Subject: sweeper bucket for skid steer loaders

Hello,

We are a small welding shop, and we'd like to build a sweeper bucket for skid steers: a powered brush that sweeps into a bucket, which the loader then carries off and tips. Our buyers are road crews and yard contractors. They clear sand, leaves and gravel from pavement in all weathers, often with salt about. We expect to sell 150 a year.

It has to sweep at least 1,800 mm, so that it covers the loader's wheels, and be no more than 2,550 mm wide overall, because it travels across road trailers. It may weigh up to 650 kg empty, and must carry 450 kg of wet sand.

It goes on the ISO 24410 quick coupler: 1,146 mm between the guides, 420 mm high, with two latch pins of 32 mm. The loader has one auxiliary circuit and no second one. It gives 57 to 95 L/min at up to 241 bar, through one male and one female flat-face coupler (ISO 16028, 1/2 inch). Please allow 2.2 m of free hose. Over that flow the brush should turn at 120 to 270 rpm. Stones will jam it dead, and the drive must survive that.

Bristles wear. The crew should be able to keep sweeping until 80 mm of their length has gone, and reset the height without tools. Two people should be able to change the brush in the yard with hand tools and without opening an oil joint.

The driver climbs over the attachment to reach his cab, so it needs footholds for a 90 kg man. Yard cranes will lift the whole thing.

The volume won't pay for press tools or moulds, and we have two welders for this job, so keep the fitting-up simple.

Regards

---

**Getting brush and motor into 2,550 mm**

The width limits pull against each other: at least 1,800 mm of brush, at most 2,550 mm overall, with a motor, a bearing and two hood sides in between. I take a bucket 2,134 mm wide and a brush of 41 stock wafers, each 50 mm, so it sweeps 2,050 mm. Wafers slide on and off a core one by one and need no tooling. They are 660 mm across with a 205 mm bore, polypropylene and steel wire in turn.

The motor is the wide part, at 240 mm long. Bolted outside the hood on a 10 mm plate it would reach 1,354 mm from the middle. With the bearing end at 1,166 mm that makes 2,520 mm, which leaves 30 mm for a guard. A chain drive would shorten it but adds a chain to align and keep out of the sand. So I sink the motor into the brush. A can of 142 mm tube carries it inside the end of the core, and only 96 mm stands out past the hood. A folded 6 mm ramp ahead of it stands out 118 mm, so posts and walls meet the ramp first. Overall width is about 2,390 mm, set by the side foothold on the left and the stub shaft on the right.

Speed picks the motor. At 400 cm³ a turn, 57 to 95 L/min gives 142 to 237 rpm before leakage. A 315 would reach 302 rpm, and a 500 would start at 114. A crossover relief valve on the motor opens at 172 bar, whatever the loader delivers. That is 17.2 MPa × 400 cm³ / 2π = 1,095 N m in theory, and about 900 N m after losses.

**The path of a jam**

The torque goes through a splined adapter with a 50 mm square, a drive flange with a square socket, four M12 bolts, the core and the wafers' pins. The adapter is 42CrMo4 and the flange C45. The square, bored for the spline, sees about 44 MPa in shear if I count only the 50 mm circle inside it. The bolts stand on a 57 mm radius, so each carries 900 / (4 × 0.057) = 3.9 kN. The square is greased and has 0.25 mm of play and a 5 mm lead-in, so the motor slides in and out with its hoses on.

The core is a welded cage: a 76 mm tube, plates, and four solid 22 mm drive bars that also centre the wafers. Each wafer's two pins straddle one bar, and alternate wafers use opposite bars. A jam spread along the brush therefore puts 900 / (2 × 0.0909) = 4.95 kN on each of two bars, about 3 MPa in bending between plates.

A jam on one wafer is what sizes the cage, because a single bar then takes 900 / 0.0909 = 9.9 kN. A tube with a 3 mm wall, held by plates 480 mm apart, would see at least 9,900 N × 480 mm / (8 × 753 mm³) = 789 MPa and bend for good. So the bars are solid and a plate stands every 121 mm. That leaves 9,900 N × 121 mm / (4 × 1,045 mm³) = 287 MPa, even if the plates let the bar turn. No plate fits round the motor's can, so four flats of 60 × 8 mm tie the end ring to the drive plate there. The bar spans 95 mm between the two, and the last wafer pushes on it 25 mm from the ring: 9,900 N × 70 mm × 25 mm / (95 mm × 1,045 mm³) = 175 MPa.

A retaining ring stands 10 mm off the core, so its four screws clamp the stack whether it comes out long or short. A UCF208 flange bearing carries the other end.

**Emptying with one oil circuit**

The only circuit drives the brush, so a cylinder on the hood would need a diverter valve and its wiring. I hinge the hood to the top of the bucket's back wall instead and let gravity open it. As the bucket tips, the hood hangs from its hinges and the load falls out between bucket and brush.

The opening ends at 35 degrees, where two blocks on the hood's rear beam land on pads on the bucket. Crane lifting sets their load: the eyes are in the hood sides, so the bucket hangs from the hood. I estimate 750 N m about the hinge. The blocks bear 32 to 52 mm above the hinge axis, so at the middle each takes 750 / (2 × 0.042) = 8.9 kN. Two ribs back each pad, and one rib stands inside the beam behind each block. With half the broom's weight added, a hinge sees about 12 kN, which a 29.5 mm pin carries at 69 MPa in bending.

**Following the wear**

The hood rests on two square legs that stand on brackets on the bucket sides. A bump lifts it and its weight brings it back, so there is no spring to set. A threaded adjuster would rust and need a spanner. Pinned holes need none, but 13.5 mm holes 10 mm apart run into each other. I drill them crosswise in turn, so a leg that is drawn out, given a quarter turn and put back offers the next one. Ten holes at 10 mm give nine steps, and each moves the brush 14 mm, because the brush is further from the hinge than the leg is. Even with the whole broom's 5.6 kN on one leg, the 12.7 mm bent pin sees 22 MPa in double shear.

**Bucket and coupler**

The shell is one 5 mm S355 plate, folded at the heel and along the top over an 80 mm square tube. With 450 kg of sand centred 350 mm ahead of the heel, the floor's root sees 4,415 N × 350 mm / 8,840 mm³ = 175 MPa before the side plates help. A bought 150 × 16 mm hardened edge takes the scraping. It is reversible and sits on 12 plough bolts. Heel plates of the same 16 mm keep the bucket level on the ground.

The mount follows the standard: a sloping lip above, face plates, side guides, and latch plates with slots that pass the 32 mm pins behind the face plates.

For the climb there is a serrated step on the mount lip, one on the left side plate and two on the hood's rear beam. A 90 kg man at mid-beam, between hinges 1,644 mm apart, puts 22 MPa into its 141 mm web.

**Made by two welders**

At 150 a year almost everything is laser-cut plate, a few brake bends, or stock sawn to length, then jig-welded and painted. That asks for inside radii of at least 1.2 thicknesses in S355. The steps bend tighter, at one thickness, and are S235. The hood skin is 3 mm S235, rolled in front. The pivot pins, pivot sleeves, skirt pins and stub shaft are turned, and the pivot pins and shaft are zinc plated against salt. The drive socket and the splines are broached. Motor, valve, bearing, wafers, hoses, edge and fasteners are bought. The hoses are 3,660 mm long, rated 280 bar, with 2,550 mm free beyond their clamp.

Assembly goes in this order:
1. Weld and paint the bucket, hood, core and can, then bolt on the edge and rear seal.
2. Build the brush on its core.
3. Fit the skirts, lower the hood over the brush, slide the core toward the bearing side and fit the bearing.
4. Slide in the motor unit.
5. Pin the hood to the bucket, then fit the legs and the hoses.

**Where it stands against the brief**

- Sweeping width 1,800 mm: met, 2,050 mm. How cleanly it picks up sand, leaves and gravel is to be tested.
- Overall width 2,550 mm: met, about 2,390 mm.
- Mass 650 kg: met, about 575 kg.
- 450 kg of sand: the floor holds by the sum above; the mount's welds and rough travel are to be tested.
- Coupler: met, 1,146 and 420 mm, with slots for the 32 mm pins.
- Oil supply and 2.2 m of hose: met for the hoses, with 280 bar and 2,550 mm free, not yet for the motor. The valve keeps the motor to 172 bar only while the return line is open, so both couplers must be fully home. With the return shut its seal can burst, and few orbital motors have one for 241 bar without a drain line. So the maker must state what the seal stands. A label on each hose, next to its coupler, tells the driver to push both home before he turns on the oil.
- 120 to 270 rpm: met at the top, with 237 rpm at most. The low end, 142 rpm before leakage, is met only if leakage stays under 15%, which the motor's maker must state.
- Jammed brush: missed in part. When one wafer jams, its own 8 mm pin would see 9,900 N × 12 mm / 50 mm³, over 2,000 MPa, so it bends first and the wafer must be replaced. That stays open until the wafers come with stouter pins. Under the motor's steady torque the core holds by the sums above, as a bar sees up to 287 MPa, under the 345 MPa at which S355 yields at 22 mm. The blow of the brush's own momentum comes on top and must be worked out, as must how long the valve can take the heat of a stall, 17.2 MPa × 95 L/min = 27 kW. The core is still to be tested, above all round the motor's can.
- Height reset without tools: missed in part. Clips, pins and legs move by hand, but only once the hood's weight is off the legs. That takes a hoist on its eyes, unless the brush can carry the hood on the ground. The front skirt must also be hung higher as the brush wears. Bolts would need a spanner for that, so it hangs on eight pins welded to the hood, with the same hairpin clips as the legs. The side skirts are still bolted in one row and would stand up to about 120 mm into the ground at the front under a 470 mm brush, so they need higher holes and clipped pins too. Each hood side still needs a drop leg, on which the loader sets the hood down. Its length, foot and lock have to be worked out.
- 80 mm of wear: met, about 95 mm with the edge 19 mm off the ground. The height sleeves then stand 8 mm above their brackets, so a 470 mm brush is thrown away with about 117 mm of bristle still on it.
- Brush change: missed in part. No oil joint is opened, but it takes a hoist as well as hand tools. Eight nuts and the bearing's two set screws free the core, which slides 65 mm. The hoist then swings the hood up by its eyes, because the brush overhangs the cutting edge and the loader can't simply lift the bucket away. Four more screws release the wafers. The drop legs must also prop the raised hood, so nobody works under a hook. Can the buyer's yards spare a crane for this?
- Footholds: the beam holds by the sum above. The side step's two webs, 5 × 43 mm at the teeth, see 900 N × 156 mm / 3,080 mm³ = 46 MPa. The welds are to be tested.
- Crane lift: in a straight pull, an eye with the whole 5.6 kN on it sees 5,600 N / (2 × 33 mm × 6 mm) = 14 MPa. The side pull of slanted slings has to be worked out, and the lift is to be tested at the stops.
- Weather and salt: not shown. Steel is painted, zinc plated or, in the drive, blackened; how long that lasts needs a salt spray test.
- No press tools or moulds: met, as every made part is cut, folded, rolled or machined. For two welders and 150 a year, the welding hours have yet to be worked out.

Other weak spots are still open. The hood only starts to open at about 77 degrees of tip, by estimate, and the full 35 degrees needs some 112. Loaders pass 77 degrees only with the arms part raised, and may not reach 112. So emptying is to be tested, and this bucket empties onto a heap and not into a high truck. The buyer has yet to say how far his loaders tip and whether he fills trucks. If the angle falls short, the hood needs a cylinder and diverter valve after all. No sum yet shows that the stops catch a hood thrown back hard at full lift, and it may bend beam and pads, which should be looked at afterwards. The cab is behind it, so the hood's speed at the stops must be worked out, and beam, blocks and pads must be sized for that blow and tested. Neither the drop legs, the side skirts' higher holes and pins, nor stops of that size are in the model below yet, and all must be before its release. The wafers have only 1.2 mm of play on the bars, so their bore is ordered at 205 mm or more and is to be tried on the first core. The bristles clear the hood skin by 11 mm and the cutting edge by 18 mm.

design.py (build123d, millimetres) builds the pieces and their assembly, and ends with product, the parts list, where each made piece names the folder of its shop programs. Its other words: bodies: what moves as one, the first standing still; joins: how the copies of a body hold; joints: a tree, each at 0 in the pose drawn; after: joints that move first; holds_by: the pair that keeps a setting, or hand, or load; stops: copies that meet at the end of a range; order: each copy with the way it comes from, and how far; show: about six seconds of the product at work; stands: false if it is held, hung or bolted down; mounted: what a wall, door or bench holds; comes_out: pulls right out; bends: pressed aside as the other moves; part_of: the larger machine; carries: the load of its use; yearly: how many are made in a year; spec: the ratings, loads, sizes and flows of such a product. Part 1 of 2:

FILE: design.py
"""Skid steer pickup broom. +x is the way of travel; the bearing is on the operator's right (-y)."""
from math import cos, radians, sin, tan

from build123d import *


SHEET, SHELL_T, SIDE_T, PLATE, RUBBER = 3, 5, 6, 10, 6
CLEAR = {6: 6.6, 8: 9, 10: 11, 12: 13.5, 14: 15.5, 16: 17.5}  # clearance holes
WELD_GAP, PRESSED = 0.35, 5  # PRESSED: the rubber under its strips
SIDES = (-1, 1)
UP, DOWN, OVER = (Align.CENTER, Align.CENTER, Align.MIN), (Align.CENTER, Align.CENTER, Align.MAX), Rot(180, 0, 0)

# Bucket, from its heel
HEEL_Z, LEAN = 62, 20  # the loader carries the bucket just off the ground
BUCKET_Y = 1067
BUCKET_IN = BUCKET_Y - SIDE_T
WALL_H, HEEL_R, FOLD_R = 503, 10, 8
FLOOR_X, FLOOR_LIP_W, BEVEL = 540, 130, 8
SIDE_PROUD, SIDE_H, SIDE_EAR_X, SIDE_TOP_X, SIDE_NOSE_H = 7, 484, 124, 190, 165
SIDE_HOLE, SIDE_HOLE_D = (140, 467), 14
TUBE, TUBE_WALL, TUBE_R = 80, 6, 10  # the wall's top edge is folded over this tube
TUBE_H, FOLD_L = WALL_H - SHELL_T - TUBE / 2, SHELL_T + TUBE - TUBE_R
WEAR_BAR, WEAR_BAR_X = (643, 20, 40), 17
WEAR_STRIP, WEAR_STRIP_X, WEAR_STRIP_Y = (530, 150, PLATE), 14, 800
EDGE_W, EDGE_T, EDGE_X, EDGE_NOSE, EDGE_ANGLE = 150, 16, 625, 3, 24  # a rolled double-bevel section, sold hardened, cut to length and punched
EDGE_L = 2 * (BUCKET_Y + WEAR_BAR[1])
EDGE_BOLTS, PLOW_HEAD, PLOW_SQUARE = [180 * (k - 5.5) for k in range(12)], 32, 17  # plough bolts DIN 608
SEAL_SCREWS, SEAL_L, SEAL_H, SEAL_BENT, STRIP_W = [220 * (k - 4.5) for k in range(10)], 2 * BUCKET_IN - 4, 95, 10, 30  # rear seal
SEAL_SLOT = 10  # slots in its strip take up the scatter of the tapped holes

# Loader mount: ISO 24410, 1146 between the guides and 420 from latch plate to lip
MOUNT_Y, MOUNT_H, FACE_Y = 573, 420, 265
GUIDE_D, GUIDE_HOLE, GUIDE_HOLE_D = 40, (-22, 392), 18
LIP_W, LIP_ANGLE, GUSSET_Y = 50, 45, (330, 453)
LATCH_D, LATCH_ANGLE, SLOT, SLOT_Y = 66, 30, (45, 95), 405  # the slot passes a 32 latch pin behind the face plate
LATCH_GUSSET_Y, SLOT_GUSSET_Y = (FACE_Y + PLATE / 2, MOUNT_Y + PLATE / 2), SLOT_Y + SLOT[1] / 2 + PLATE
HEEL_PLATE_W, HEEL_PLATE_T = 150, EDGE_T  # the bucket stands level on the heel plates and the cutting edge
HEEL_PLATE_X, HEEL_PLATE_Y = 120, SLOT_GUSSET_Y - (PLATE + HEEL_PLATE_W) / 2
HEEL_PLATE_END = [(z * tan(radians(LEAN)) - SIDE_T / cos(radians(LEAN)), z) for z in (0, -HEEL_PLATE_T)]
HEEL_FLAT = (HEEL_R + SHELL_T) / tan(radians(45 - LEAN / 2))  # where the heel's bend ends
LATCH_H = HEEL_FLAT + PLATE * cos(radians(LATCH_ANGLE))
LIP_H = LATCH_H + MOUNT_H + SIDE_T

# Steps
STEP, STEP_H, STEP_R, TOOTH, GULLET, HALVING = 156, 50, 5, 22, 7, 6
STEP_X, STEP_Y, SIDE_STEP = 328, (120, 805), (183, 204)
LIP_STEP_X, LIP_STEP_W, LIP_STEP_Z, LIP_STEP_TEETH = 96, 310, 405, 13

# Hinges and opening stops
PIVOT_X, PIVOT_Z, HINGE_Y = 165, 590, 822
OPEN = 35
BORE, PIN_D, PIN_L, PIN_STUB, PIN_CHAMFER = 30, 29.5, 140, 4, 2
CENTRE_HOLE = 2.5
LUG_GAP, EAR_GAP, SLEEVE_D, SLEEVE_L = 88, 36, 45, 80
SHIM_D, SHIM_T = 42, 3  # shims are shared out to suit the two weldments, and leave 1 of play a side
FLAG_BOLT, FLAG_ANGLE, GREASE_ANGLE = 35, 225, 225
TIE, TIE_Z = (40, LUG_GAP, PLATE), 432
PAD_X, PAD_W, PAD_Y, PAD_TOP, RIB_GAP = 207, 100, 978, 580, 55
BLOCK_T, BLOCK_W, BLOCK_L = 16, 50, 50  # the hood's stop blocks, behind the pads
BEAM_RIB = 130

# Brush and hood, from the brush axis
BRUSH_D, AXLE_X = 660, 905
AXLE_Z = BRUSH_D / 2
HOOD_Y, HOOD_R, HOOD_DROP, HOOD_REAR = 1104, 354, 98, (216, 204)
HOOD_IN = HOOD_Y - SIDE_T
SKIN_R, CREASE, CREASE_R, SEAM_X = 344, 15, 5, 420
BEAM_X, BEAM_LOW, BEAM_LAP, BEAM_RETURN, BEAM_R = 234, 530, 30, 60, 6
BEAM_TOP = AXLE_Z + SKIN_R - SHEET
BLOCK_TOP = PIVOT_Z + ((BEAM_X - PIVOT_X) * cos(radians(OPEN)) - (PAD_X - PIVOT_X)) / sin(radians(OPEN))  # where the open hood's beam crosses the plane of the pads' faces
BEAM_HOLES, BEAM_REAR_HOLE, SPARE_D = [(267, 695), (313, 385)], (657, 627), 12
EYE_AT, EYE_ANGLE, EYE_R, EYE_D, EYE_FLARE = 381, 68, 54, 42, 20
ACCESSORY_HOLES = [(3, 319), (57, 319), (30, 287)]
OPENING, NECK, PUSH_NUT_D, PUSH_NUT_SEAT = 152, 13, 24, 26  # the opening clears the fillet weld round the motor can
GUARD_X, GUARD_L, GUARD_ANGLE, GUARD_Z = 125, 220, 35, (-25, 140)  # motor guard

# Height stops
LEG_X, LEG_Z, LEG_TILT = 597, 279, 28
SOCKET, SOCKET_L, SOCKET_R, SOCKET_PIN = 50, 75, 8, 30
LEG, LEG_WALL, LEG_R, LEG_L, LEG_OUT, LEG_STEP, LEG_HOLE = 38, 4, 6, 138, 58, 10, 13.5  # the holes leave room for paint round the bent pin
# Ten holes, crosswise in turn: a quarter turn of the leg gives the next one, and moves the brush 14. The legs are drawn in hole 0.
# Hole 4 parks the bristles off the ground, and 3 runs a new brush with the edge on the ground.
# With the edge 19 above the ground, 2 suits a new brush, and -5 one worn to 470
LEG_HOLES = {k: LEG_OUT + SOCKET_PIN + LEG_STEP * k for k in range(-5, 5)}
REST_W, REST_FRONT, REST_BACK, WING_L, WING_ANGLE, REST_R = 82, 46, 78, 82, 32, 12
REST_GUSSET, REST_GUSSET_AT = (66, 100), 14
BENT_D, BENT_TIP, BENT_SHANK, BENT_GRIP, BENT_ANGLE, BENT_R = 12.7, 43, 65, 62, 45, 20
CLIP_D, CLIP_HOLE, CLIP_AT = 3, 3.5, 29

# Skirts
SKIRT_TOP, SKIRT_LOW, SKIRT_X = -34, -325, (-266, 340)
SIDE_STRIP_X, SIDE_STRIP_Z = (-237, 298), (-113, -48)
SKIRT_BOLT_Z, SKIRT_BOLTS = -70, (-217, -160, 263)
FRONT_STRIP_L, FRONT_STRIP_Y, FRONT_PINS = 1060, 545, [330 * (k - 1.5) for k in range(4)]  # front skirt
FRONT_HOLES = [s * FRONT_STRIP_Y + y for s in SIDES for y in FRONT_PINS]
SKIRT_PIN, SKIRT_CLIP = (-2 * SHEET, 19), 11  # the ends of its pins and their clip holes, from the skin's outer face
FRONT_ROWS = [-40 * k for k in range(4)]  # it is hung one row higher for every two leg holes

# Bearing: UCF208, 40 bore, four M14 bolts on a 102 square
END_PLATE, END_BOLTS = (216, 170), (180, 124)
UCF, UCF_BOLTS, UCF_FLANGE, UCF_H, UCF_RING_D, UCF_RING_L, UCF_SCREW = 130, 102, 15, 36, 53, 51.2, 44
UCF_BOSS, UCF_NIPPLE, UCF_BALLS, SET_SCREWS, WASHER_T = 50, 24, 21, (90, 210), 2.5
JOURNAL, JOURNAL_PLAY, JOURNAL_L, STUB_D, STUB_L = 40, 0.05, 62, 45, 131

# Brush core
WAFERS, WAFER_H, WAFER_BORE, WAFER_PINS, RING_D = 41, 50, 205, 30, 250
WAFER_PIN_TIP = 82.5  # from the axis: the drive pins stand 18 out of the bore
POLY_TUFT, WIRE_TUFT = 12, 6  # wire bristles are finer than polypropylene ones
# The stack lies toward the bearing. With bearing and motor off, the core slides to the motor's side until its stub clears the skirt
STACK_Y, CORE_SLIDE = -1055, 65
STACK_END = STACK_Y + WAFERS * WAFER_H
TAKE_UP = 10  # the retaining ring stands off the core, so its screws clamp a stack that is this much longer or shorter
CORE_Y = STACK_Y + TAKE_UP
CORE_D, BAR_D, SPINE_D, SPINE_WALL, SPINE_SEAT = 200, 22, 76, 4, 4  # bright-drawn bars round a precision tube
# The four bars stand proud of the core's plates and centre the wafers. They are clamped into laser-cut saddles and welded below their crests,
# so shrinkage only adds play; each painted core must pass a ring gauge 0.5 under the wafers' bore
WAFER_PLAY, BAR_ANGLE = 1.2, 45
BAR_R = (WAFER_BORE - WAFER_PLAY - BAR_D) / 2
DRIVE_Y, CROSS_Y = 890, [121 * k - 920 for k in range(15)]  # close enough for a jam on one wafer
STRUT, STRUT_R = (8, 60, STACK_END - DRIVE_Y - PLATE), 82  # round the motor can, between the bars and clear of the wafers' pins
FLANGE_D, FLANGE_BOLTS_R, RING_BORE, RING_SCREWS_R = 150, 57, 153, 87
FLANGE_T, SPIGOT_D, SPIGOT_L, MOUTH_D = 28, 75.8, 5, 72  # the drive flange, whose spigot enters a laser-cut, welded bore
SPINE_L = DRIVE_Y + SPINE_SEAT - CORE_Y - PLATE

# Drive: orbital motor with an SAE A two-bolt flange and an SAE 1 1/4 in spline, 14 teeth, 12/24 pitch.
# At 400 cm3 a turn, 57 to 95 L/min turn the brush at 142 to 237 rpm less leakage, and 172 bar gives about 900 N m.
MOTOR_Y, MOTOR_D, MOTOR_L, MOTOR_FLANGE, PILOT, MOTOR_BOLTS, MOTOR_HOLE = 960, 104, 240, 16, 82.55, 106.4, 13
SPLINES, SPLINE_PITCH_D, SPLINE_PLAY, SHAFT_SPLINE, HUB_SPLINE = 14, 29.63, 0.15, (27, 31.2), (27.6, 31.75)  # minor and major diameters
ADAPTER_D, ADAPTER_L, SQUARE, SQUARE_L, SQUARE_R, SQUARE_PLAY = 66, 55, 50, 35, 3, 0.25  # the square is greased
LEAD_L, LEAD_ANGLE = 5, 30  # its lead-in
LEAD = LEAD_L * tan(radians(LEAD_ANGLE))
ADAPTER_Y = MOTOR_Y - PLATE - ADAPTER_L
CAN_D, CAN_WALL, CAN_END_D, PILOT_BORE, MOTOR_SEAL, MOTOR_SEAL_SCREWS = 142, 4, 144, 82.6, (150, 144), (116, 112)
SPANNER_HOLE, SPANNER_AT = 44, 26
VALVE, VALVE_AT, PORT_FLAT, PORT_D, OIL_D = (90, 70, 50), 205, 40, 22.2, 12  # ports 7/8-14 SAE O-ring boss
VALVE_SCREWS, VALVE_SUNK = [(0, -26), (-20, 26), (20, 26)], 8.5

# Hoses and their holder: each hose is 3660 long, 2550 of it beyond the clamp, and no bend is tighter than 115 inside
HOSE_D, HOSE_BORE, BURST_SLEEVE_D, HOSE_PITCH, FERRULE_L, FERRULE_GRIP, NIPPLE_L = 28, 19, 36, 45, 42, 26, 12
HOLDER_AT, HOLDER_LEAN, HOLDER_L, HOLDER_WIRE, CLAMP_W, CLAMP_TILT, CLAMP_BITE = (600, 1132, 652), 28, 370, 8, 34, 34, 0.3
RISES = {1: [(982, 1172, 662), (932, 1178, 874), (782, 1160, 1038), (606, 1132, 1078)],
         -1: [(944, 1178, 684), (858, 1104, 880), (736, 1006, 992), (510, 1082, 1072)]}
LOOPS = {1: [(386, 1054, 842), (372, 794, 814), (270, 488, 854), (354, 374, 846), (460, 360, 860), (636, 540, 864), (766, 916, 924), (658, 994, 958), (386, 844, 942), (252, 652, 920)],
         -1: [(376, 1102, 938), (338, 814, 796), (330, 438, 818), (450, 354, 816), (494, 350, 828), (698, 650, 922), (682, 960, 1008), (624, 992, 1020), (316, 846, 912), (230, 726, 862)]}
HOSE_ENDS = {1: ((168, 605, 770), 15), -1: ((152, 657, 672), 7)}  # where each hose ends, and its lean

HEEL = Pos(0, 0, HEEL_Z)
WALL = Rot(0, LEAN, 0)  # z up the back wall, x into the bucket
LATCH = Pos(-PLATE * sin(radians(LATCH_ANGLE)), 0, LATCH_H) * Rot(0, -LATCH_ANGLE, 0)
LIP = Pos(0, 0, LIP_H) * Rot(0, -LIP_ANGLE, 0)
PIVOT = Pos(PIVOT_X, 0, PIVOT_Z)
AXLE = Pos(AXLE_X, 0, AXLE_Z)
STOP = Pos(LEG_X, 0, LEG_Z) * Rot(0, LEG_TILT, 0)  # z up the height leg
WING = Pos(-REST_BACK, 0, 0) * Rot(0, -WING_ANGLE, 0)
HOLDER = Pos(HOLDER_AT) * Rot(0, -HOLDER_LEAN, 0)
CLAMP = Pos((HOLDER * Pos(0, -(HOLDER_WIRE + CLAMP_W) / 2, HOLDER_L)).position) * Rot(0, CLAMP_TILT, 0)
GREASE_POINT = Pos(0, UCF_BOSS, UCF_NIPPLE) * Rot(-90, 0, 0)
VALVE_TOP = AXLE * Pos(0, MOTOR_Y + VALVE_AT, PORT_FLAT + VALVE[2])


def xz(place):
    """A place seen from the side."""
    return Vector(place.position.X, place.position.Z)


def polar(r, angle):
    return Vector(r * cos(radians(angle)), r * sin(radians(angle)))


def on_wall(up, out=0):
    return xz(WALL * Pos(-out, 0, up))


def on_fold(x):
    """The point of the shell's folded top at x."""
    corner = on_wall(WALL_H)
    return Vector(x, corner.Y - (x - corner.X) * tan(radians(LEAN)))


def outline(points, radii={}):
    """A face through corners, some of them rounded: {index: radius}."""
    with BuildSketch(mode=Mode.PRIVATE) as face:
        with BuildLine():
            Polyline(*points, close=True)
        make_face()
        for k, radius in radii.items():
            fillet(face.vertices().sort_by_distance(points[k])[0], radius)
    return face.sketch


def folded(corners, t, *radii):
    """The section of a folded plate, from its outside corners, anticlockwise; one inside radius, or one for each bend."""
    with BuildSketch(mode=Mode.PRIVATE) as section:
        with BuildLine():
            FilletPolyline(*corners, radius=[r + t for r in radii] if radii[1:] else radii[0] + t)
            offset(amount=t, side=Side.LEFT)
        make_face()
    return section.sketch


def cut_circles(points, d):
    with Locations(*points):
        Circle(d / 2, mode=Mode.SUBTRACT)


def square_tube(size, wall, radius):
    return RectangleRounded(size, size, radius, mode=Mode.PRIVATE) - RectangleRounded(size - 2 * wall, size - 2 * wall, radius - wall, mode=Mode.PRIVATE)


def make_flat(size):
    """A length of flat bar, from x = 0 and z = 0."""
    with BuildPart() as bar:
        Box(*size, align=(Align.MIN, Align.CENTER, Align.MIN))
    return bar.part


def make_tube(d, wall, length):
    with BuildPart() as tube:
        with BuildSketch():
            Circle(d / 2)
            Circle(d / 2 - wall, mode=Mode.SUBTRACT)
        extrude(amount=length)
    return tube.part


def make_strip(length, t, holes, d, width=STRIP_W, rise=0, slot=0):
    """A strip along x with a row of holes, or of slots so long; its middle lies rise above them."""
    with BuildPart() as strip:
        with BuildSketch():
            with Locations((0, rise)):
                RectangleRounded(length, width, 3)
            with Locations(*[(x, 0) for x in holes]):
                if slot:
                    SlotOverall(slot, d, mode=Mode.SUBTRACT)
                else:
                    Circle(d / 2, mode=Mode.SUBTRACT)
        extrude(amount=t)
    return strip.part


# ---------------------------------------------------------------- bucket
def make_shell():
    with BuildPart() as shell:
        with BuildSketch(Plane.XZ):
            add(folded([on_wall(WALL_H, -FOLD_L), on_wall(WALL_H), (0, 0), (FLOOR_X, 0)], SHELL_T, FOLD_R, HEEL_R))
        extrude(amount=BUCKET_IN, both=True)
    return shell.part


def make_top_tube():
    with BuildPart() as tube:
        with BuildSketch(Plane.XZ):
            add(square_tube(TUBE, TUBE_WALL, TUBE_R))
        extrude(amount=BUCKET_IN, both=True)
        with Locations(Plane.YZ.offset(TUBE / 2)), Locations(*[(y, 0) for y in SEAL_SCREWS]):
            Hole(6 / 2, 2 * TUBE_WALL)  # M6
    return tube.part


def make_bucket_side():
    knee = (SIDE_EAR_X + SIDE_PROUD * cos(radians(LEAN))) / sin(radians(LEAN))
    nose = EDGE_X + EDGE_W / 2
    with BuildPart() as side:
        with BuildSketch(Plane.XZ):
            add(outline([(-SIDE_PROUD / cos(radians(LEAN)), 0), (nose, 0), (nose, SIDE_NOSE_H), (SIDE_TOP_X, SIDE_H), (SIDE_EAR_X, SIDE_H), on_wall(knee, SIDE_PROUD)], {0: 15, 2: 20, 4: 12}))
            cut_circles([SIDE_HOLE], SIDE_HOLE_D)
        extrude(amount=SIDE_T / 2, both=True)
    return side.part


def make_wear_bar():
    return make_flat(WEAR_BAR)


def make_wear_strip():
    return make_flat(WEAR_STRIP)


def make_floor_lip():
    with BuildPart() as lip:
        add(make_flat((FLOOR_LIP_W, 2 * BUCKET_IN, PLATE)))
        chamfer(lip.edges().group_by(Axis.Z)[-1].sort_by(Axis.X)[-1], BEVEL)
        with Locations(*[(EDGE_X - FLOOR_X, y, PLATE) for y in EDGE_BOLTS]):
            Hole(CLEAR[16] / 2)
    return lip.part


def make_face_plate():
    with BuildPart() as plate:
        Box(SIDE_T, MOUNT_Y - FACE_Y, MOUNT_H, align=(Align.MAX, Align.CENTER, Align.MIN))
    return plate.part


def make_latch_plate():
    """Lies about its slot; the other side's is this one turned over."""
    inner, outer = FACE_Y - SLOT_Y, MOUNT_Y + PLATE - SLOT_Y
    with BuildPart() as plate:
        with BuildSketch():
            add(outline([(0, inner), (0, outer), (-LATCH_D, outer), (-LATCH_D, inner)], {2: 15, 3: 15}))
            RectangleRounded(2 * SLOT[0], SLOT[1], 4, mode=Mode.SUBTRACT)
        extrude(amount=PLATE / 2, both=True)
    return plate.part


def make_latch_gusset(foot=(10, -PLATE)):
    tip = xz(WALL * LATCH * Pos(15 - LATCH_D, 0, -PLATE))
    with BuildPart() as gusset:
        with BuildSketch(Plane.XZ):
            with BuildLine():
                Polyline(on_wall(HEEL_FLAT), tip, tip - Vector(0, 4), foot, (50, foot[1]), (50, 0), (HEEL_FLAT, 0))
                RadiusArc((HEEL_FLAT, 0), on_wall(HEEL_FLAT), HEEL_R + SHELL_T)
            make_face()
        extrude(amount=PLATE / 2, both=True)
    return gusset.part


def make_slot_gusset():
    """Stands beside a latch slot, flush with the heel plate."""
    return make_latch_gusset(HEEL_PLATE_END[1])


def make_heel_plate():
    """Lies under the heel, beneath a latch slot. Its mitred end runs on in line with the face plate, so the latch pin slides down past it."""
    with BuildPart() as plate:
        with BuildSketch(Plane.XZ):
            add(outline([*HEEL_PLATE_END, (HEEL_PLATE_X, -HEEL_PLATE_T), (HEEL_PLATE_X, 0)]))
        extrude(amount=HEEL_PLATE_W / 2, both=True)
    return plate.part


def make_side_guide():
    foot, slope = xz(LATCH), tan(radians(LATCH_ANGLE))
    top = xz(LIP * Pos(0, 0, PLATE))
    with BuildPart() as guide:
        with BuildSketch(Plane.XZ):
            add(outline([(0, foot.Y), (0, top.Y), top, (-GUIDE_D, top.Y - GUIDE_D - top.X), (-GUIDE_D, foot.Y - (GUIDE_D + foot.X) * slope), foot], {3: 20}))
            cut_circles([GUIDE_HOLE], GUIDE_HOLE_D)
        extrude(amount=PLATE / 2, both=True)
    return guide.part


def make_mount_lip():
    return make_flat((LIP_W, 2 * MOUNT_Y, PLATE))


def make_lip_gusset():
    root, tip = xz(LIP * Pos(0, 0, PLATE)), xz(LIP * Pos(3 - LIP_W, 0, PLATE))
    top = WALL_H - FOLD_R - SHELL_T
    with BuildPart() as gusset:
        with BuildSketch(Plane.XZ):
            add(outline([root, (0, LIP_H), (0, top), (-26, top - 13), (tip.X, LIP_H), tip], {3: 20, 4: 20}))
        extrude(amount=SIDE_T / 2, both=True)
    return gusset.part

def lip_step_profile():
    """The lip step from the side: it stands on the lip and against the back wall."""
    top, corner = LIP_STEP_Z + STEP_H, xz(WALL * LIP * Pos(-LIP_W, 0, PLATE))
    with BuildSketch(mode=Mode.PRIVATE) as profile:
        add(outline([(LIP_STEP_X, LIP_STEP_Z), (corner.X, LIP_STEP_Z), corner, xz(WALL * LIP * Pos(PLATE, 0, PLATE)), (top * tan(radians(LEAN)), top), (LIP_STEP_X, top)]))
        cut_circles([(LIP_STEP_X + TOOTH * k, top) for k in (1, 2)], 2 * GULLET)
    return profile.sketch


def make_lip_step():
    half, front = LIP_STEP_W / 2, LIP_STEP_X + 80
    with BuildPart() as step:
        with BuildSketch(Plane.XY.offset(LIP_STEP_Z)):
            add(folded([(front, half), (LIP_STEP_X, half), (LIP_STEP_X, -half), (front, -half)], SHELL_T, STEP_R))
        extrude(amount=STEP_H)
        with BuildSketch(Plane.XZ):
            add(lip_step_profile())
        extrude(amount=LIP_STEP_W, both=True, mode=Mode.INTERSECT)
        with Locations(Plane.YZ.offset(LIP_STEP_X)), Locations((0, LIP_STEP_Z + STEP_H)), GridLocations(TOOTH, 0, LIP_STEP_TEETH, 1):
            Cylinder(GULLET, 4 * SHELL_T, mode=Mode.SUBTRACT)
    return step.part


def make_lip_step_rib():
    with BuildPart() as rib:
        with BuildSketch(Plane.XZ):
            add(lip_step_profile())
            split(bisect_by=Plane.YZ.offset(LIP_STEP_X + SHELL_T))
        extrude(amount=SHELL_T / 2, both=True)
    return rib.part

def make_step_half():
    half = STEP / 2
    with BuildPart() as step:
        with BuildSketch():
            add(folded([(0, -half), (half, -half), (half, half), (0, half)], SHELL_T, STEP_R))
        extrude(amount=STEP_H)
        with BuildSketch(Plane.YZ):
            with Locations(*[(TOOTH * (k - 2.5), STEP_H) for k in range(6)], (0, 0)):  # the last one drains it
                Circle(GULLET)
        extrude(amount=STEP, mode=Mode.SUBTRACT)
        with Locations(Plane.XZ), Locations(*[(TOOTH * (k + 0.5), STEP_H) for k in range(3)]):
            Cylinder(GULLET, 2 * STEP, mode=Mode.SUBTRACT)
    return step.part


def make_step_cross(slot_z):
    """One of the two bars that are halved into each other inside a step."""
    with BuildPart() as bar:
        with BuildSketch(Plane.XZ):
            Rectangle(STEP - 2 * SHELL_T, STEP_H, align=(Align.CENTER, Align.MIN))
            cut_circles([(s * (16 + TOOTH * k), STEP_H) for s in SIDES for k in range(3)], 2 * GULLET)
            with Locations((0, slot_z)):
                Rectangle(HALVING, STEP_H, mode=Mode.SUBTRACT)
        extrude(amount=SHELL_T / 2, both=True)
    return bar.part


def make_hinge_lug():
    pivot = Vector(PIVOT_X, PIVOT_Z - HEEL_Z)
    seat = [p - pivot for p in (on_wall(428), on_wall(WALL_H), on_fold(PIVOT_X + 47))]
    with BuildPart() as lug:
        with BuildSketch(Plane.XZ):
            add(outline([(47, 10), (-14, 34), (-46, -22), (-54, -80), (-50, -120), *seat], {1: 28, 2: 100, 3: 100, 4: 5}))
            Circle(BORE / 2, mode=Mode.SUBTRACT)
            cut_circles([polar(FLAG_BOLT, FLAG_ANGLE)], CLEAR[10])
        extrude(amount=PLATE / 2, both=True)
    return lug.part


def make_lug_tie():
    return make_flat(TIE)


def make_stop_rib():
    back = PAD_X - PLATE
    with BuildPart() as rib:
        with BuildSketch(Plane.XZ):
            add(outline([on_wall(440), on_wall(WALL_H), on_fold(back), (back, PAD_TOP - 1), (back - 20, PAD_TOP + 6), on_wall(440, 26)], {4: 4, 5: 4}))
        extrude(amount=PLATE / 2, both=True)
    return rib.part


def make_stop_pad():
    """Its foot is mitred to stand flat on the shell's folded top."""
    back = PAD_X - PLATE
    with BuildPart() as pad:
        with BuildSketch(Plane.XZ):
            add(outline([on_fold(back), on_fold(PAD_X), (PAD_X, PAD_TOP), (back, PAD_TOP)]))
        extrude(amount=PAD_W / 2, both=True)
    return pad.part


def make_rest_plate(side):
    tip, bend = xz(WING * Pos(-WING_L, 0, 0)), 8
    with BuildPart() as rest:
        with BuildSketch(Plane.XZ):
            add(folded([(REST_FRONT, 0), (-REST_BACK, 0), tip], PLATE, REST_R))
        extrude(amount=REST_W, dir=(0, side, 0))
        with BuildSketch(Plane(WING)):
            add(outline([(-bend, side * REST_W), (-WING_L, side * REST_W), (-WING_L, side * PLATE)]))
        extrude(amount=2 * PLATE, both=True, mode=Mode.SUBTRACT)
    return rest.part


def make_rest_gusset():
    (w, h), toe = REST_GUSSET, 8
    with BuildPart() as gusset:
        with BuildSketch(Plane.YZ):
            add(outline([(0, 0), (0, -h), (toe, -h), (w, -toe), (w, 0)]))
        extrude(amount=PLATE / 2, both=True)
    return gusset.part


def make_rear_seal():
    reach = (BEAM_LOW - HEEL_Z + (SHELL_T + TUBE) * sin(radians(LEAN))) / cos(radians(LEAN)) + SEAL_BENT  # the hood's beam bends its edge over
    return make_strip(SEAL_L, RUBBER, SEAL_SCREWS, CLEAR[6], SEAL_H, reach - TUBE_H - SEAL_H / 2)


def make_seal_strip():
    return make_strip(SEAL_L, SHEET, SEAL_SCREWS, CLEAR[6], slot=SEAL_SLOT)


# ---------------------------------------------------------------- hood
def make_hood_side():
    axle, slope = Vector(AXLE_X, AXLE_Z), tan(radians(LEG_TILT))
    rear = Vector(HOOD_REAR[1], LEG_Z + (LEG_X - HOOD_REAR[1]) * slope) - axle
    knee = (LEG_X + (LEG_Z - AXLE_Z + HOOD_DROP) / slope - AXLE_X, -HOOD_DROP)
    eye = polar(EYE_AT, EYE_ANGLE)
    apex = polar(EYE_AT + EYE_R / sin(radians(EYE_FLARE)), EYE_ANGLE)
    with BuildPart() as side:
        with BuildSketch(Plane.XZ):
            add(outline([(HOOD_REAR[0] - AXLE_X, HOOD_R), rear, knee, (HOOD_R, -HOOD_DROP), (HOOD_R, HOOD_R)], {0: 12, 4: HOOD_R}))
            add(outline([apex, *[apex - polar(240, EYE_ANGLE + s * EYE_FLARE) for s in SIDES]], {0: EYE_R}))
            cut_circles([eye], EYE_D)
            cut_circles(ACCESSORY_HOLES, SPARE_D)
            cut_circles([(x, SKIRT_BOLT_Z) for x in SKIRT_BOLTS], CLEAR[10])
            with Locations((0, -OPENING / 2)):
                RectangleRounded(OPENING, 2 * OPENING, 10, mode=Mode.SUBTRACT)  # open below, to pass the stub shaft
            with GridLocations(*END_BOLTS, 2, 2):
                Rectangle(NECK, NECK, mode=Mode.SUBTRACT)
        extrude(amount=SIDE_T / 2, both=True)
    return side.part


def make_hood_skin():
    rolled = 90 - CREASE
    bends = [polar(SKIN_R / cos(radians(angle / 2)), start + angle / 2) for start, angle in ((0, rolled), (rolled, CREASE))]
    with BuildPart() as skin:
        with BuildSketch(Plane.XZ):
            add(folded([(SKIN_R, -HOOD_DROP), *bends, (SEAM_X - AXLE_X, SKIN_R)], SHEET, SKIN_R - SHEET, CREASE_R))
        extrude(amount=HOOD_IN, both=True)
        with Locations(Plane.YZ.offset(SKIN_R)), Locations(*[(y, SKIRT_BOLT_Z) for y in FRONT_HOLES]):
            Hole((BENT_D + WELD_GAP) / 2, 2 * SHEET)
    return skin.part


def make_rear_beam():
    """From its top rear corner."""
    low = BEAM_LOW - BEAM_TOP
    with BuildPart() as beam:
        with BuildSketch(Plane.XZ):
            add(folded([(SEAM_X + BEAM_LAP - BEAM_X, 0), (0, 0), (0, low), (BEAM_RETURN, low)], SHELL_T, BEAM_R))
        extrude(amount=HOOD_IN, both=True)
        with Locations(*[(x - BEAM_X, s * y) for x, y in BEAM_HOLES for s in SIDES]):
            Hole(SPARE_D / 2, 2 * SHELL_T)
        with Locations(Plane.YZ.offset(SHELL_T)), Locations(*[(s * BEAM_REAR_HOLE[0], BEAM_REAR_HOLE[1] - BEAM_TOP) for s in SIDES]):
            Hole(SPARE_D / 2, 2 * SHELL_T)
    return beam.part


def make_beam_rib():
    """Fills the beam's section behind a hinge or a stop block."""
    web, top, low, clip = SHELL_T, -SHELL_T, BEAM_LOW - BEAM_TOP + SHELL_T, 10
    with BuildPart() as rib:
        with BuildSketch(Plane.XZ):
            add(outline([(web, top - clip), (web, low + clip), (web + clip, low), (BEAM_RETURN - clip, low), (BEAM_RIB, top - clip), (BEAM_RIB, top), (web + clip, top)]))
        extrude(amount=SIDE_T / 2, both=True)
    return rib.part


def make_stop_block():
    """From its tip. Its mitred end lands flat on a stop pad when the hood is open; it is welded clear of the mitre."""
    with BuildPart() as block:
        with BuildSketch(Plane.XZ):
            add(outline([(0, 0), (0, BLOCK_L), (-BLOCK_T, BLOCK_L), (-BLOCK_T, BLOCK_T / tan(radians(OPEN)))]))
        extrude(amount=BLOCK_W / 2, both=True)
    return block.part


def make_motor_guard():
    """A ramp on the hood's side, which turns posts and walls away from motor, valve and fittings."""
    toe = Vector(GUARD_X + GUARD_L * cos(radians(GUARD_ANGLE)), SIDE_T * cos(radians(GUARD_ANGLE)))
    with BuildPart() as guard:
        with BuildSketch(Plane.XY.offset(GUARD_Z[0])):
            add(folded([toe, toe + polar(GUARD_L, 180 - GUARD_ANGLE), (GUARD_X, 0)], SIDE_T, 8))
        extrude(amount=GUARD_Z[1] - GUARD_Z[0])
    return guard.part


def make_hinge_ear():
    front = BEAM_X - PIVOT_X
    with BuildPart() as ear:
        with BuildSketch(Plane.XZ):
            add(outline([(front, 38), (-18, 50), (-40, -25), (front, -45)], {1: 34, 2: 30}))
            Circle((SLEEVE_D + WELD_GAP) / 2, mode=Mode.SUBTRACT)
            cut_circles([(8, 33)], 8)
        extrude(amount=PLATE / 2, both=True)
    return ear.part


def make_pivot_sleeve():
    with BuildPart() as sleeve:
        add(make_tube(SLEEVE_D, (SLEEVE_D - BORE) / 2, SLEEVE_L))
        chamfer(sleeve.edges().filter_by(GeomType.CIRCLE), 1)
        with Locations(Plane.YZ.offset(SLEEVE_D / 2)), Locations((0, SLEEVE_L / 2)):
            Hole(6 / 2, SLEEVE_D / 4)  # M6, for the grease nipple
    return sleeve.part


def make_pivot_pin():
    with BuildPart() as pin:
        Cylinder(PIN_D / 2, PIN_L, align=UP)
        chamfer(pin.edges().filter_by(GeomType.CIRCLE), PIN_CHAMFER)
        with Locations((0, 0, PIN_L)):
            Cone(0, CENTRE_HOLE * tan(radians(30)), CENTRE_HOLE, align=DOWN, mode=Mode.SUBTRACT)
    return pin.part


def make_pin_flag():
    big, small = 24, 13
    flank = 90 - 18
    with BuildPart() as flag:
        with BuildSketch():
            with BuildLine():
                eye = CenterArc((0, 0), big, flank, 360 - 2 * flank)
                tail = CenterArc((FLAG_BOLT, 0), small, -flank, 2 * flank)
                Line(eye @ 1, tail @ 0)
                Line(tail @ 1, eye @ 0)
            make_face()
            Circle((PIN_D + WELD_GAP) / 2, mode=Mode.SUBTRACT)
            cut_circles([(FLAG_BOLT, 0)], CLEAR[10])
        extrude(amount=SIDE_T)
    return flag.part


def make_height_sleeve():
    with BuildPart() as sleeve:
        with BuildSketch():
            add(square_tube(SOCKET, SHELL_T, SOCKET_R))
        extrude(amount=SOCKET_L)
        with Locations(Plane.YZ), Locations((0, SOCKET_PIN)):
            Hole(LEG_HOLE / 2)
    return sleeve.part


def make_height_leg():
    with BuildPart() as leg:
        with BuildSketch():
            add(square_tube(LEG, LEG_WALL, LEG_R))
        extrude(amount=LEG_L)
        with Locations(*[Pos(0, 0, z) * (Plane.XZ if k % 2 else Plane.YZ).location for k, z in LEG_HOLES.items()]):
            Hole(LEG_HOLE / 2)
    return leg.part


def make_bent_pin():
    with BuildPart() as pin:
        with BuildLine(Plane.XZ):
            shank = Line((BENT_TIP, 0), (BENT_TIP - BENT_SHANK, 0))
            bend = JernArc(shank @ 1, shank % 1, BENT_R, BENT_ANGLE)
            Line(bend @ 1, bend @ 1 + (bend % 1) * BENT_GRIP)
        with BuildSketch(Plane.YZ.offset(BENT_TIP)):
            Circle(BENT_D / 2)
        sweep()
        chamfer(pin.faces().filter_by(GeomType.PLANE).edges(), 1)
        with Locations((CLIP_AT, 0, 0)):
            Hole(CLIP_HOLE / 2)
    return pin.part


def make_holder_tab():
    reach = HOLDER_AT[1] - HOOD_Y
    with BuildPart() as tab:
        with BuildSketch():
            add(outline([(-22, -reach), (22, -reach), (22, 22), (-22, 22)], {2: 15, 3: 15}))
            Circle(CLEAR[10] / 2, mode=Mode.SUBTRACT)
        extrude(amount=-SIDE_T)
    return tab.part


def skirt_face(x, z):
    """A side skirt or its strip, notched round the bearing or motor plate."""
    with BuildSketch(mode=Mode.PRIVATE) as face:
        add(outline([(x[0], z[0]), (x[1], z[0]), (x[1], z[1]), (x[0], z[1])], dict.fromkeys(range(4), 4)))
        RectangleRounded(END_PLATE[0] + 6, END_PLATE[1] + 6, 4, mode=Mode.SUBTRACT)
        cut_circles([(x, SKIRT_BOLT_Z) for x in SKIRT_BOLTS], CLEAR[10])
    return face.sketch


def make_side_skirt():
    with BuildPart() as skirt:
        with BuildSketch(Plane.XZ):
            add(skirt_face(SKIRT_X, (SKIRT_LOW, SKIRT_TOP)))
        extrude(amount=RUBBER / 2, both=True)
    return skirt.part


def make_side_strip():
    with BuildPart() as strip:
        with BuildSketch(Plane.XZ):
            add(skirt_face(SIDE_STRIP_X, SIDE_STRIP_Z))
        extrude(amount=SHEET / 2, both=True)
    return strip.part


def make_front_skirt():
    with BuildPart() as skirt:
        with BuildSketch():
            with Locations((0, (SKIRT_TOP + SKIRT_LOW) / 2 - SKIRT_BOLT_Z)):
                RectangleRounded(2 * HOOD_IN - 4, SKIRT_TOP - SKIRT_LOW, 3)
            cut_circles([(x, row) for x in FRONT_HOLES for row in FRONT_ROWS], LEG_HOLE)
        extrude(amount=RUBBER)
    return skirt.part


def make_front_strip():
    return make_strip(FRONT_STRIP_L, SHEET, FRONT_PINS, LEG_HOLE)


def make_skirt_pin():
    """From the skin's outer face; its head is welded to the inside, so the skirt lies flat."""
    with BuildPart() as pin:
        with Locations((0, 0, SKIRT_PIN[0])):
            Cylinder(BENT_D / 2, SKIRT_PIN[1] - SKIRT_PIN[0], align=UP)
            Cylinder(20 / 2, -SHEET - SKIRT_PIN[0], align=UP)
        chamfer(pin.edges().sort_by(Axis.Z)[-1], 1)
        with Locations(Plane.XZ), Locations((0, SKIRT_CLIP)):
            Hole(CLIP_HOLE / 2)
    return pin.part


# ---------------------------------------------------------------- brush and drive
def make_end_plate(bore, holes, d, seats):
    """Bolts to a hood side; seats are the countersinks in its back, which clear the push nuts."""
    with BuildPart() as plate:
        with BuildSketch():
            RectangleRounded(*END_PLATE, 8)
            Circle(bore / 2, mode=Mode.SUBTRACT)
            cut_circles(GridLocations(*holes, 2, 2).local_locations, d)
            cut_circles(GridLocations(*END_BOLTS, 2, 2).local_locations, CLEAR[12])
        extrude(amount=PLATE)
        if seats:
            with Locations(OVER), GridLocations(*END_BOLTS, 2, 2):
                CounterSinkHole(CLEAR[12] / 2, PUSH_NUT_SEAT / 2, counter_sink_angle=90)
    return plate.part


def make_bearing_plate(seats=True):
    return make_end_plate(60, (UCF_BOLTS, UCF_BOLTS), CLEAR[14], seats)


def make_can_plate(seats=True):
    return make_end_plate(CAN_D - 2 * CAN_WALL, MOTOR_SEAL_SCREWS, 8, seats)  # M8


def make_can_tube():
    """Closed against stones; the two holes that reach the motor's nuts lie inside the core."""
    with BuildPart() as can:
        add(make_tube(CAN_D, CAN_WALL, HOOD_Y - MOTOR_Y))
        with Locations(Plane.YZ), Locations((0, SPANNER_AT)):
            Hole(SPANNER_HOLE / 2)
    return can.part


def make_can_end(bore=PILOT_BORE):
    with BuildPart() as end:
        with BuildSketch():
            Circle(CAN_END_D / 2)
            Circle(bore / 2, mode=Mode.SUBTRACT)
            cut_circles([(s * MOTOR_BOLTS / 2, 0) for s in SIDES], MOTOR_HOLE)
        extrude(amount=PLATE)
    return end.part


def make_motor_seal(t=RUBBER, bore=MOTOR_D - 2):
    """Its bore is stretched over the motor."""
    with BuildPart() as seal:
        with BuildSketch():
            RectangleRounded(*MOTOR_SEAL, 12)
            Circle(bore / 2, mode=Mode.SUBTRACT)
            cut_circles(GridLocations(*MOTOR_SEAL_SCREWS, 2, 2).local_locations, CLEAR[8])
        extrude(amount=t)
    return seal.part


def make_seal_retainer():
    return make_motor_seal(SHEET, MOTOR_D + 16)


def make_core_tube():
    return make_tube(SPINE_D, SPINE_WALL, SPINE_L)


def make_drive_bar():
    with BuildPart() as bar:
        Cylinder(BAR_D / 2, STACK_END - CORE_Y, align=UP)
    return bar.part


def make_core_strut():
    """Ties the fixed ring to the drive plate, where no cross plate fits."""
    return make_flat(STRUT)


def make_core_plate(bore, tapped=False):
    """Carries the drive bars; the notches beside them pass the wafers' pins."""
    with BuildPart() as plate:
        with BuildSketch():
            Circle(CORE_D / 2)
            Circle(bore / 2, mode=Mode.SUBTRACT)
            with PolarLocations(BAR_R, 4, BAR_ANGLE):
                Circle((BAR_D + WELD_GAP) / 2, mode=Mode.SUBTRACT)
            with PolarLocations(WAFER_PIN_TIP - 1.5, 4, BAR_ANGLE):
                Rectangle(BAR_D, WAFER_PINS + 20, align=(Align.MIN, Align.CENTER), mode=Mode.SUBTRACT)
            cut_circles(PolarLocations(FLANGE_BOLTS_R, 4).local_locations, CLEAR[12])
            if tapped:
                cut_circles(PolarLocations(RING_SCREWS_R, 4).local_locations, 10)  # M10
        extrude(amount=PLATE)
    return plate.part


def make_core_end_plate():
    return make_core_plate(STUB_D + WELD_GAP, tapped=True)


def make_core_drive_plate():
    return make_core_plate(SPINE_D + WELD_GAP)


def make_cross_plate():
    with BuildPart() as plate:
        with BuildSketch():
            RegularPolygon(BAR_R, 4, rotation=BAR_ANGLE)
            Circle((SPINE_D + WELD_GAP) / 2, mode=Mode.SUBTRACT)
            cut_circles(PolarLocations(BAR_R, 4, BAR_ANGLE).local_locations, BAR_D + WELD_GAP)
        extrude(amount=SIDE_T)
    return plate.part


def make_fixed_ring():
    return make_tube(RING_D, (RING_D - RING_BORE) / 2, SIDE_T)


def make_retaining_ring():
    with BuildPart() as ring:
        add(make_fixed_ring())
        with PolarLocations(RING_SCREWS_R, 4):
            Hole(CLEAR[10] / 2)
    return ring.part


def make_stub_flange():
    with BuildPart() as flange:
        add(make_tube(FLANGE_D, (FLANGE_D - STUB_D - WELD_GAP) / 2, PLATE))
        with PolarLocations(FLANGE_BOLTS_R, 4):
            Hole(CLEAR[12] / 2)
    return flange.part


def make_drive_flange():
    """Its spigot centres it in the core, and its conical mouth leads the adapter in."""
    r, bore, mouth, spigot = FLANGE_D / 2, SQUARE / 2, MOUTH_D / 2, SPIGOT_D / 2
    with BuildPart() as flange:
        with BuildSketch(Plane.XZ):
            add(outline([(bore, -SPIGOT_L), (spigot - 1, -SPIGOT_L), (spigot, 1 - SPIGOT_L), (spigot, 0), (r - 1, 0), (r, 1),
                         (r, FLANGE_T - 1), (r - 1, FLANGE_T), (mouth, FLANGE_T), (bore, FLANGE_T - mouth + bore)]))
        revolve(axis=Axis.Z)
        with BuildSketch():
            RectangleRounded(SQUARE + SQUARE_PLAY, SQUARE + SQUARE_PLAY, SQUARE_R)
        extrude(amount=FLANGE_T, both=True, mode=Mode.SUBTRACT)
        with PolarLocations(FLANGE_BOLTS_R, 4):
            Hole(CLEAR[12] / 2)
    return flange.part

def make_stub_shaft():
    r, seat, shoulder = STUB_D / 2, (JOURNAL - JOURNAL_PLAY) / 2, STUB_L - JOURNAL_L
    with BuildPart() as shaft:
        with BuildSketch(Plane.XZ):
            add(outline([(0, 0), (r - 1, 0), (r, 1), (r, shoulder - 5), (seat, shoulder), (seat, STUB_L - 2), (seat - 2, STUB_L), (0, STUB_L)]))
        revolve(axis=Axis.Z)
    return shaft.part


def spline_corners(major, play=0):
    def flank(r, side):
        half = SPLINE_PITCH_D / 2 * sin(radians(90 / SPLINES)) + play / 2
        return Vector(r, side * (half - (r - SPLINE_PITCH_D / 2) * tan(radians(30 - 90 / SPLINES))))

    root = SHAFT_SPLINE[0] / 2 - 0.4
    return [flank(r, side).rotate(Axis.Z, 360 * k / SPLINES) for k in range(SPLINES) for r, side in ((root, -1), (major / 2, -1), (major / 2, 1), (root, 1))]


def make_drive_adapter():
    r, bore = ADAPTER_D / 2, HUB_SPLINE[0] / 2
    with BuildPart() as adapter:
        with BuildSketch(Plane.XZ):
            add(outline([(bore, 1), (bore + 1, 0), (r - LEAD, 0), (r, LEAD_L), (r, ADAPTER_L - 1), (r - 1, ADAPTER_L), (bore + 1, ADAPTER_L), (bore, ADAPTER_L - 1)]))
        revolve(axis=Axis.Z)
        for side in (Plane.XZ.rotated((0, 0, 90 * k)) for k in range(4)):
            with BuildSketch(side):
                add(outline([(SQUARE / 2 - LEAD, 0), (r, 0), (r, SQUARE_L), (SQUARE / 2, SQUARE_L), (SQUARE / 2, LEAD_L)]))
            extrude(amount=r, both=True, mode=Mode.SUBTRACT)
        with BuildSketch():
            add(outline(spline_corners(HUB_SPLINE[1], SPLINE_PLAY)))
        extrude(amount=ADAPTER_L, mode=Mode.SUBTRACT)
    return adapter.part


def make_shaft_washer():
    return make_tube(42, (42 - CLEAR[8]) / 2, SHELL_T)


# ---------------------------------------------------------------- bought parts
FLATS = {6: 10, 8: 13, 10: 16, 12: 18, 14: 21, 16: 24}
NUT_HEIGHTS = {6: (5.2, 7), 10: (8.4, 11.4), 12: (10.8, 14.9), 14: (12.8, 17), 16: (14.8, 19.1)}  # the hexagon, and overall


def hexagon(flats, height, z=0):
    """A chamfered hexagon."""
    corner = flats / 2 / cos(radians(30))
    with BuildPart(mode=Mode.PRIVATE) as body:
        with Locations((0, 0, z)):
            Cylinder(corner + 0.3, height, align=UP)
        chamfer(body.edges().filter_by(GeomType.CIRCLE), corner - flats / 2 + 0.5)
        with BuildSketch(Plane.XY.offset(z)):
            RegularPolygon(corner, 6)
        extrude(amount=height, mode=Mode.INTERSECT)
    return body.part


def make_bolt(d, length):
    with BuildPart() as bolt:
        add(hexagon(FLATS[d], {6: 4, 8: 5.3, 10: 6.4, 12: 7.5, 14: 8.8}[d]))
        Cylinder(d / 2, length, align=DOWN)
    return bolt.part

def make_lock_nut(d):
    height, overall = NUT_HEIGHTS[d]
    with BuildPart() as nut:
        add(hexagon(FLATS[d], height))
        with Locations((0, 0, height)):
            Cone(0.47 * FLATS[d], 0.4 * FLATS[d], overall - height, align=UP)
        Hole(d / 2)
    return nut.part


def make_cap_screw():
    with BuildPart() as screw:
        Cylinder(13 / 2, 8, align=UP)
        Cylinder(8 / 2, 55, align=DOWN)
        add(hexagon(6, 5, 4), mode=Mode.SUBTRACT)
    return screw.part


def make_set_screw():
    with BuildPart() as screw:
        Cylinder(8 / 2, 8, align=DOWN)
        add(hexagon(4, 4, -3), mode=Mode.SUBTRACT)
    return screw.part


def make_carriage_bolt():
    with BuildPart() as bolt:
        Cylinder(27 / 2, 6, align=UP)
        fillet(bolt.edges().sort_by(Axis.Z)[-1], 5.5)
        Box(NECK - 0.5, NECK - 0.5, 4, align=DOWN)
        Cylinder(12 / 2, 45, align=DOWN)
    return bolt.part


def make_push_nut():
    r, rim, t = 12 / 2, PUSH_NUT_D / 2, 0.4
    with BuildPart() as nut:
        with BuildSketch(Plane.XZ):
            add(outline([(rim, 0), (rim, t), (r + 3, t), (r, 2 + t), (r, 2), (r + 3, 0)]))
        revolve(axis=Axis.Z)
    return nut.part


def make_cutting_edge():
    half = EDGE_W / 2
    flat = half - (EDGE_T - EDGE_NOSE) / tan(radians(EDGE_ANGLE))
    with BuildPart() as edge:
        with BuildSketch(Plane.XZ):
            add(outline([(-half, 0), (half, 0), (half, EDGE_NOSE), (flat, EDGE_T), (-flat, EDGE_T), (-half, EDGE_NOSE)]))
        extrude(amount=EDGE_L / 2, both=True)
        with Locations(*[(0, y) for y in EDGE_BOLTS]):
            Box(PLOW_SQUARE, PLOW_SQUARE, EDGE_T, align=UP, mode=Mode.SUBTRACT)
            with Locations(OVER):
                CounterSinkHole(16 / 2, PLOW_HEAD / 2, counter_sink_angle=90)
    return edge.part


def make_plow_bolt():
    with BuildPart() as bolt:
        Cone(16 / 2, PLOW_HEAD / 2, (PLOW_HEAD - 16) / 2, align=DOWN)
        Cylinder(16 / 2, 50, align=DOWN)
        Box(16, 16, 13, align=DOWN)
    return bolt.part


def make_grease_nipple():
    with BuildPart() as nipple:
        Cylinder(6 / 2, 5, align=DOWN)
        add(hexagon(7, 3))
        Cylinder(2.2, 8, align=UP)
        with Locations((0, 0, 6)):
            Cylinder(3.2, 5, align=UP)
        fillet(nipple.edges().sort_by(Axis.Z)[-1], 2)
    return nipple.part


def make_nipple_cap():
    with BuildPart() as cap:
        with Locations((0, 0, 5)):
            Cylinder(6, 9, align=UP)
        fillet(cap.edges().sort_by(Axis.Z)[-1], 3)
        add(make_grease_nipple(), mode=Mode.SUBTRACT)
    return cap.part


def make_hairpin_clip():
    with BuildPart() as clip:
        with BuildLine(Plane.YZ):
            FilletPolyline((0, -20), (0, 34), (16, 34), (16, 20), (3.5, 9), (10, 0), (3.5, -9), (9, -20), radius=4)
        with BuildSketch(Plane.XY.offset(-20)):
            Circle(CLIP_D / 2)
        sweep()
    return clip.part


def make_bearing_housing():
    with BuildPart() as housing:
        with BuildSketch():
            RectangleRounded(UCF, UCF, 14)
        extrude(amount=UCF_FLANGE)
        Cylinder(UCF_BOSS, UCF_H, align=UP)
        fillet(housing.faces().sort_by(Axis.Z)[-1].edges(), 4)
        fillet(housing.faces().filter_by(Plane.XY).sort_by(Axis.Z)[1].outer_wire().edges(), 3)
        with GridLocations(UCF_BOLTS, UCF_BOLTS, 2, 2):
            Hole(16 / 2)
        with Locations((0, 0, UCF_H)):
            CounterBoreHole(UCF_RING_D / 2 + 0.1, 40, 5)
        with Locations((0, 0, UCF_BALLS)):
            Cylinder(32.1, 12.2, mode=Mode.SUBTRACT)  # the ball track
        with Locations(GREASE_POINT):
            Hole(6 / 2, 8)
    return housing.part


def make_bearing_ring():
    with BuildPart() as ring:
        with Locations((0, 0, 2)):
            add(make_tube(UCF_RING_D, (UCF_RING_D - JOURNAL) / 2, UCF_RING_L - 2))
        with Locations((0, 0, UCF_BALLS - 6)):
            add(make_tube(64, 6, 12))
        with Locations(*[Rot(0, 0, a) * Pos(JOURNAL / 2, 0, UCF_SCREW) * Rot(0, 90, 0) for a in SET_SCREWS]):
            Cylinder(8 / 2, 20, mode=Mode.SUBTRACT)
    return ring.part


def make_wafer(tuft_t):
    """A ring with two drive pins; its wave of loose bristles is drawn as solid tufts"""
    tufts, rim = 36, 15
    root, swing = WAFER_BORE / 2 + rim / 2, (WAFER_H - tuft_t) / 2 - 1
    with BuildPart() as wafer:
        add(make_tube(WAFER_BORE + 2 * rim, rim, WAFER_H))
        for k in range(tufts):
            with BuildSketch(Plane.XY.offset(1 + swing + swing * cos(radians(4 * 360 * k / tufts)))):
                add(outline([polar(r, 360 * k / tufts + a) for r, a in ((root, -2), (BRUSH_D / 2, -1.5), (BRUSH_D / 2, 1.5), (root, 2))]))
        extrude(amount=tuft_t)
        with Locations(*[Rot(0, 0, BAR_ANGLE) * Pos(WAFER_PIN_TIP, s * (WAFER_PINS / 2 + 4), WAFER_H / 2) * Rot(0, 90, 0) for s in SIDES]):
            Cylinder(4, 22, align=UP)
    return wafer.part


def make_motor():
    """From the face of its flange; y is up."""
    with BuildPart() as motor:
        with BuildSketch():
            Ellipse(MOTOR_BOLTS / 2 + 13, 30)
            Circle(48)
            cut_circles([(s * MOTOR_BOLTS / 2, 0) for s in SIDES], CLEAR[12])
        extrude(amount=MOTOR_FLANGE)
        Cylinder(PILOT / 2, 6, align=DOWN)
        Cylinder(38, MOTOR_L / 4, align=UP)
        with Locations((0, 0, MOTOR_L)):
            Cylinder(MOTOR_D / 2, 3 * MOTOR_L / 4, align=DOWN)
        Cylinder(17.6, 80, mode=Mode.SUBTRACT)
        pad = Plane((0, PORT_FLAT, VALVE_AT), (1, 0, 0), (0, 1, 0))
        with Locations(pad):
            Box(MOTOR_D, 2 * (MOTOR_L - VALVE_AT), 20, align=UP, mode=Mode.SUBTRACT)
            with Locations(*[(-x, -y) for x, y in VALVE_SCREWS]):
                Hole(8 / 2, 18)
            with GridLocations(HOSE_PITCH, 0, 2, 1):
                Hole(OIL_D / 2, PORT_FLAT)
        with Locations((0, 0, VALVE_AT)):
            Box(HOSE_PITCH + 2 * OIL_D, 2 * OIL_D, 2 * OIL_D, mode=Mode.SUBTRACT)
    return motor.part


def make_motor_shaft():
    """From the adapter's free end; it stops 1 short, so the bolt draws the adapter against its shoulder."""
    with BuildPart() as shaft:
        with BuildSketch(Plane.XY.offset(1)):
            Circle(SHAFT_SPLINE[0] / 2)
            add(outline(spline_corners(SHAFT_SPLINE[1])))
        extrude(amount=ADAPTER_L - 1)
        with Locations((0, 0, 1)):
            Hole(8 / 2, 25)
        with Locations((0, 0, ADAPTER_L)):
            Cylinder(17.5, PLATE + 39.9, align=UP)
    return shaft.part


def make_relief_valve():
    """From the middle of its top; the two O-rings in its underside come with it and are not drawn"""
    with BuildPart() as valve:
        Box(*VALVE, align=DOWN)
        with BuildSketch(Plane.YZ), Locations((0, -30)):
            RegularPolygon(11, 6, major_radius=False)  # the two cartridges
        extrude(amount=VALVE[0] / 2 + 28, both=True)
        with GridLocations(HOSE_PITCH, 0, 2, 1):
            CounterBoreHole(OIL_D / 2, PORT_D / 2, NIPPLE_L + 4)
        with Locations(*VALVE_SCREWS):
            CounterBoreHole(CLEAR[8] / 2, 14 / 2, VALVE_SUNK)
    return valve.part


def make_hose_fitting():
    with BuildPart() as fitting:
        Cylinder(PORT_D / 2, NIPPLE_L, align=DOWN)
        add(hexagon(27, 12))
        with Locations((0, 0, 12)):
            Cylinder(HOSE_D / 2 + 2.5, FERRULE_L - 12, align=UP)
        with Locations((0, 0, FERRULE_L)):
            CounterBoreHole(OIL_D / 2, HOSE_D / 2, FERRULE_GRIP)
    return fitting.part


def make_coupler(steps):
    """A flat-face coupler, ISO 16028 size 12.5, from its port; steps are (diameter, length)."""
    with BuildPart() as coupler:
        add(hexagon(32, 20, -20))
        z = -20
        for d, length in steps:
            with Locations((0, 0, z)):
                Cylinder(d / 2, length, align=DOWN)
            z -= length
        chamfer(coupler.faces().sort_by(Axis.Z)[0].edges(), 1.5)
        CounterBoreHole(OIL_D / 2, PORT_D / 2, NIPPLE_L + 3, 40)
    return coupler.part
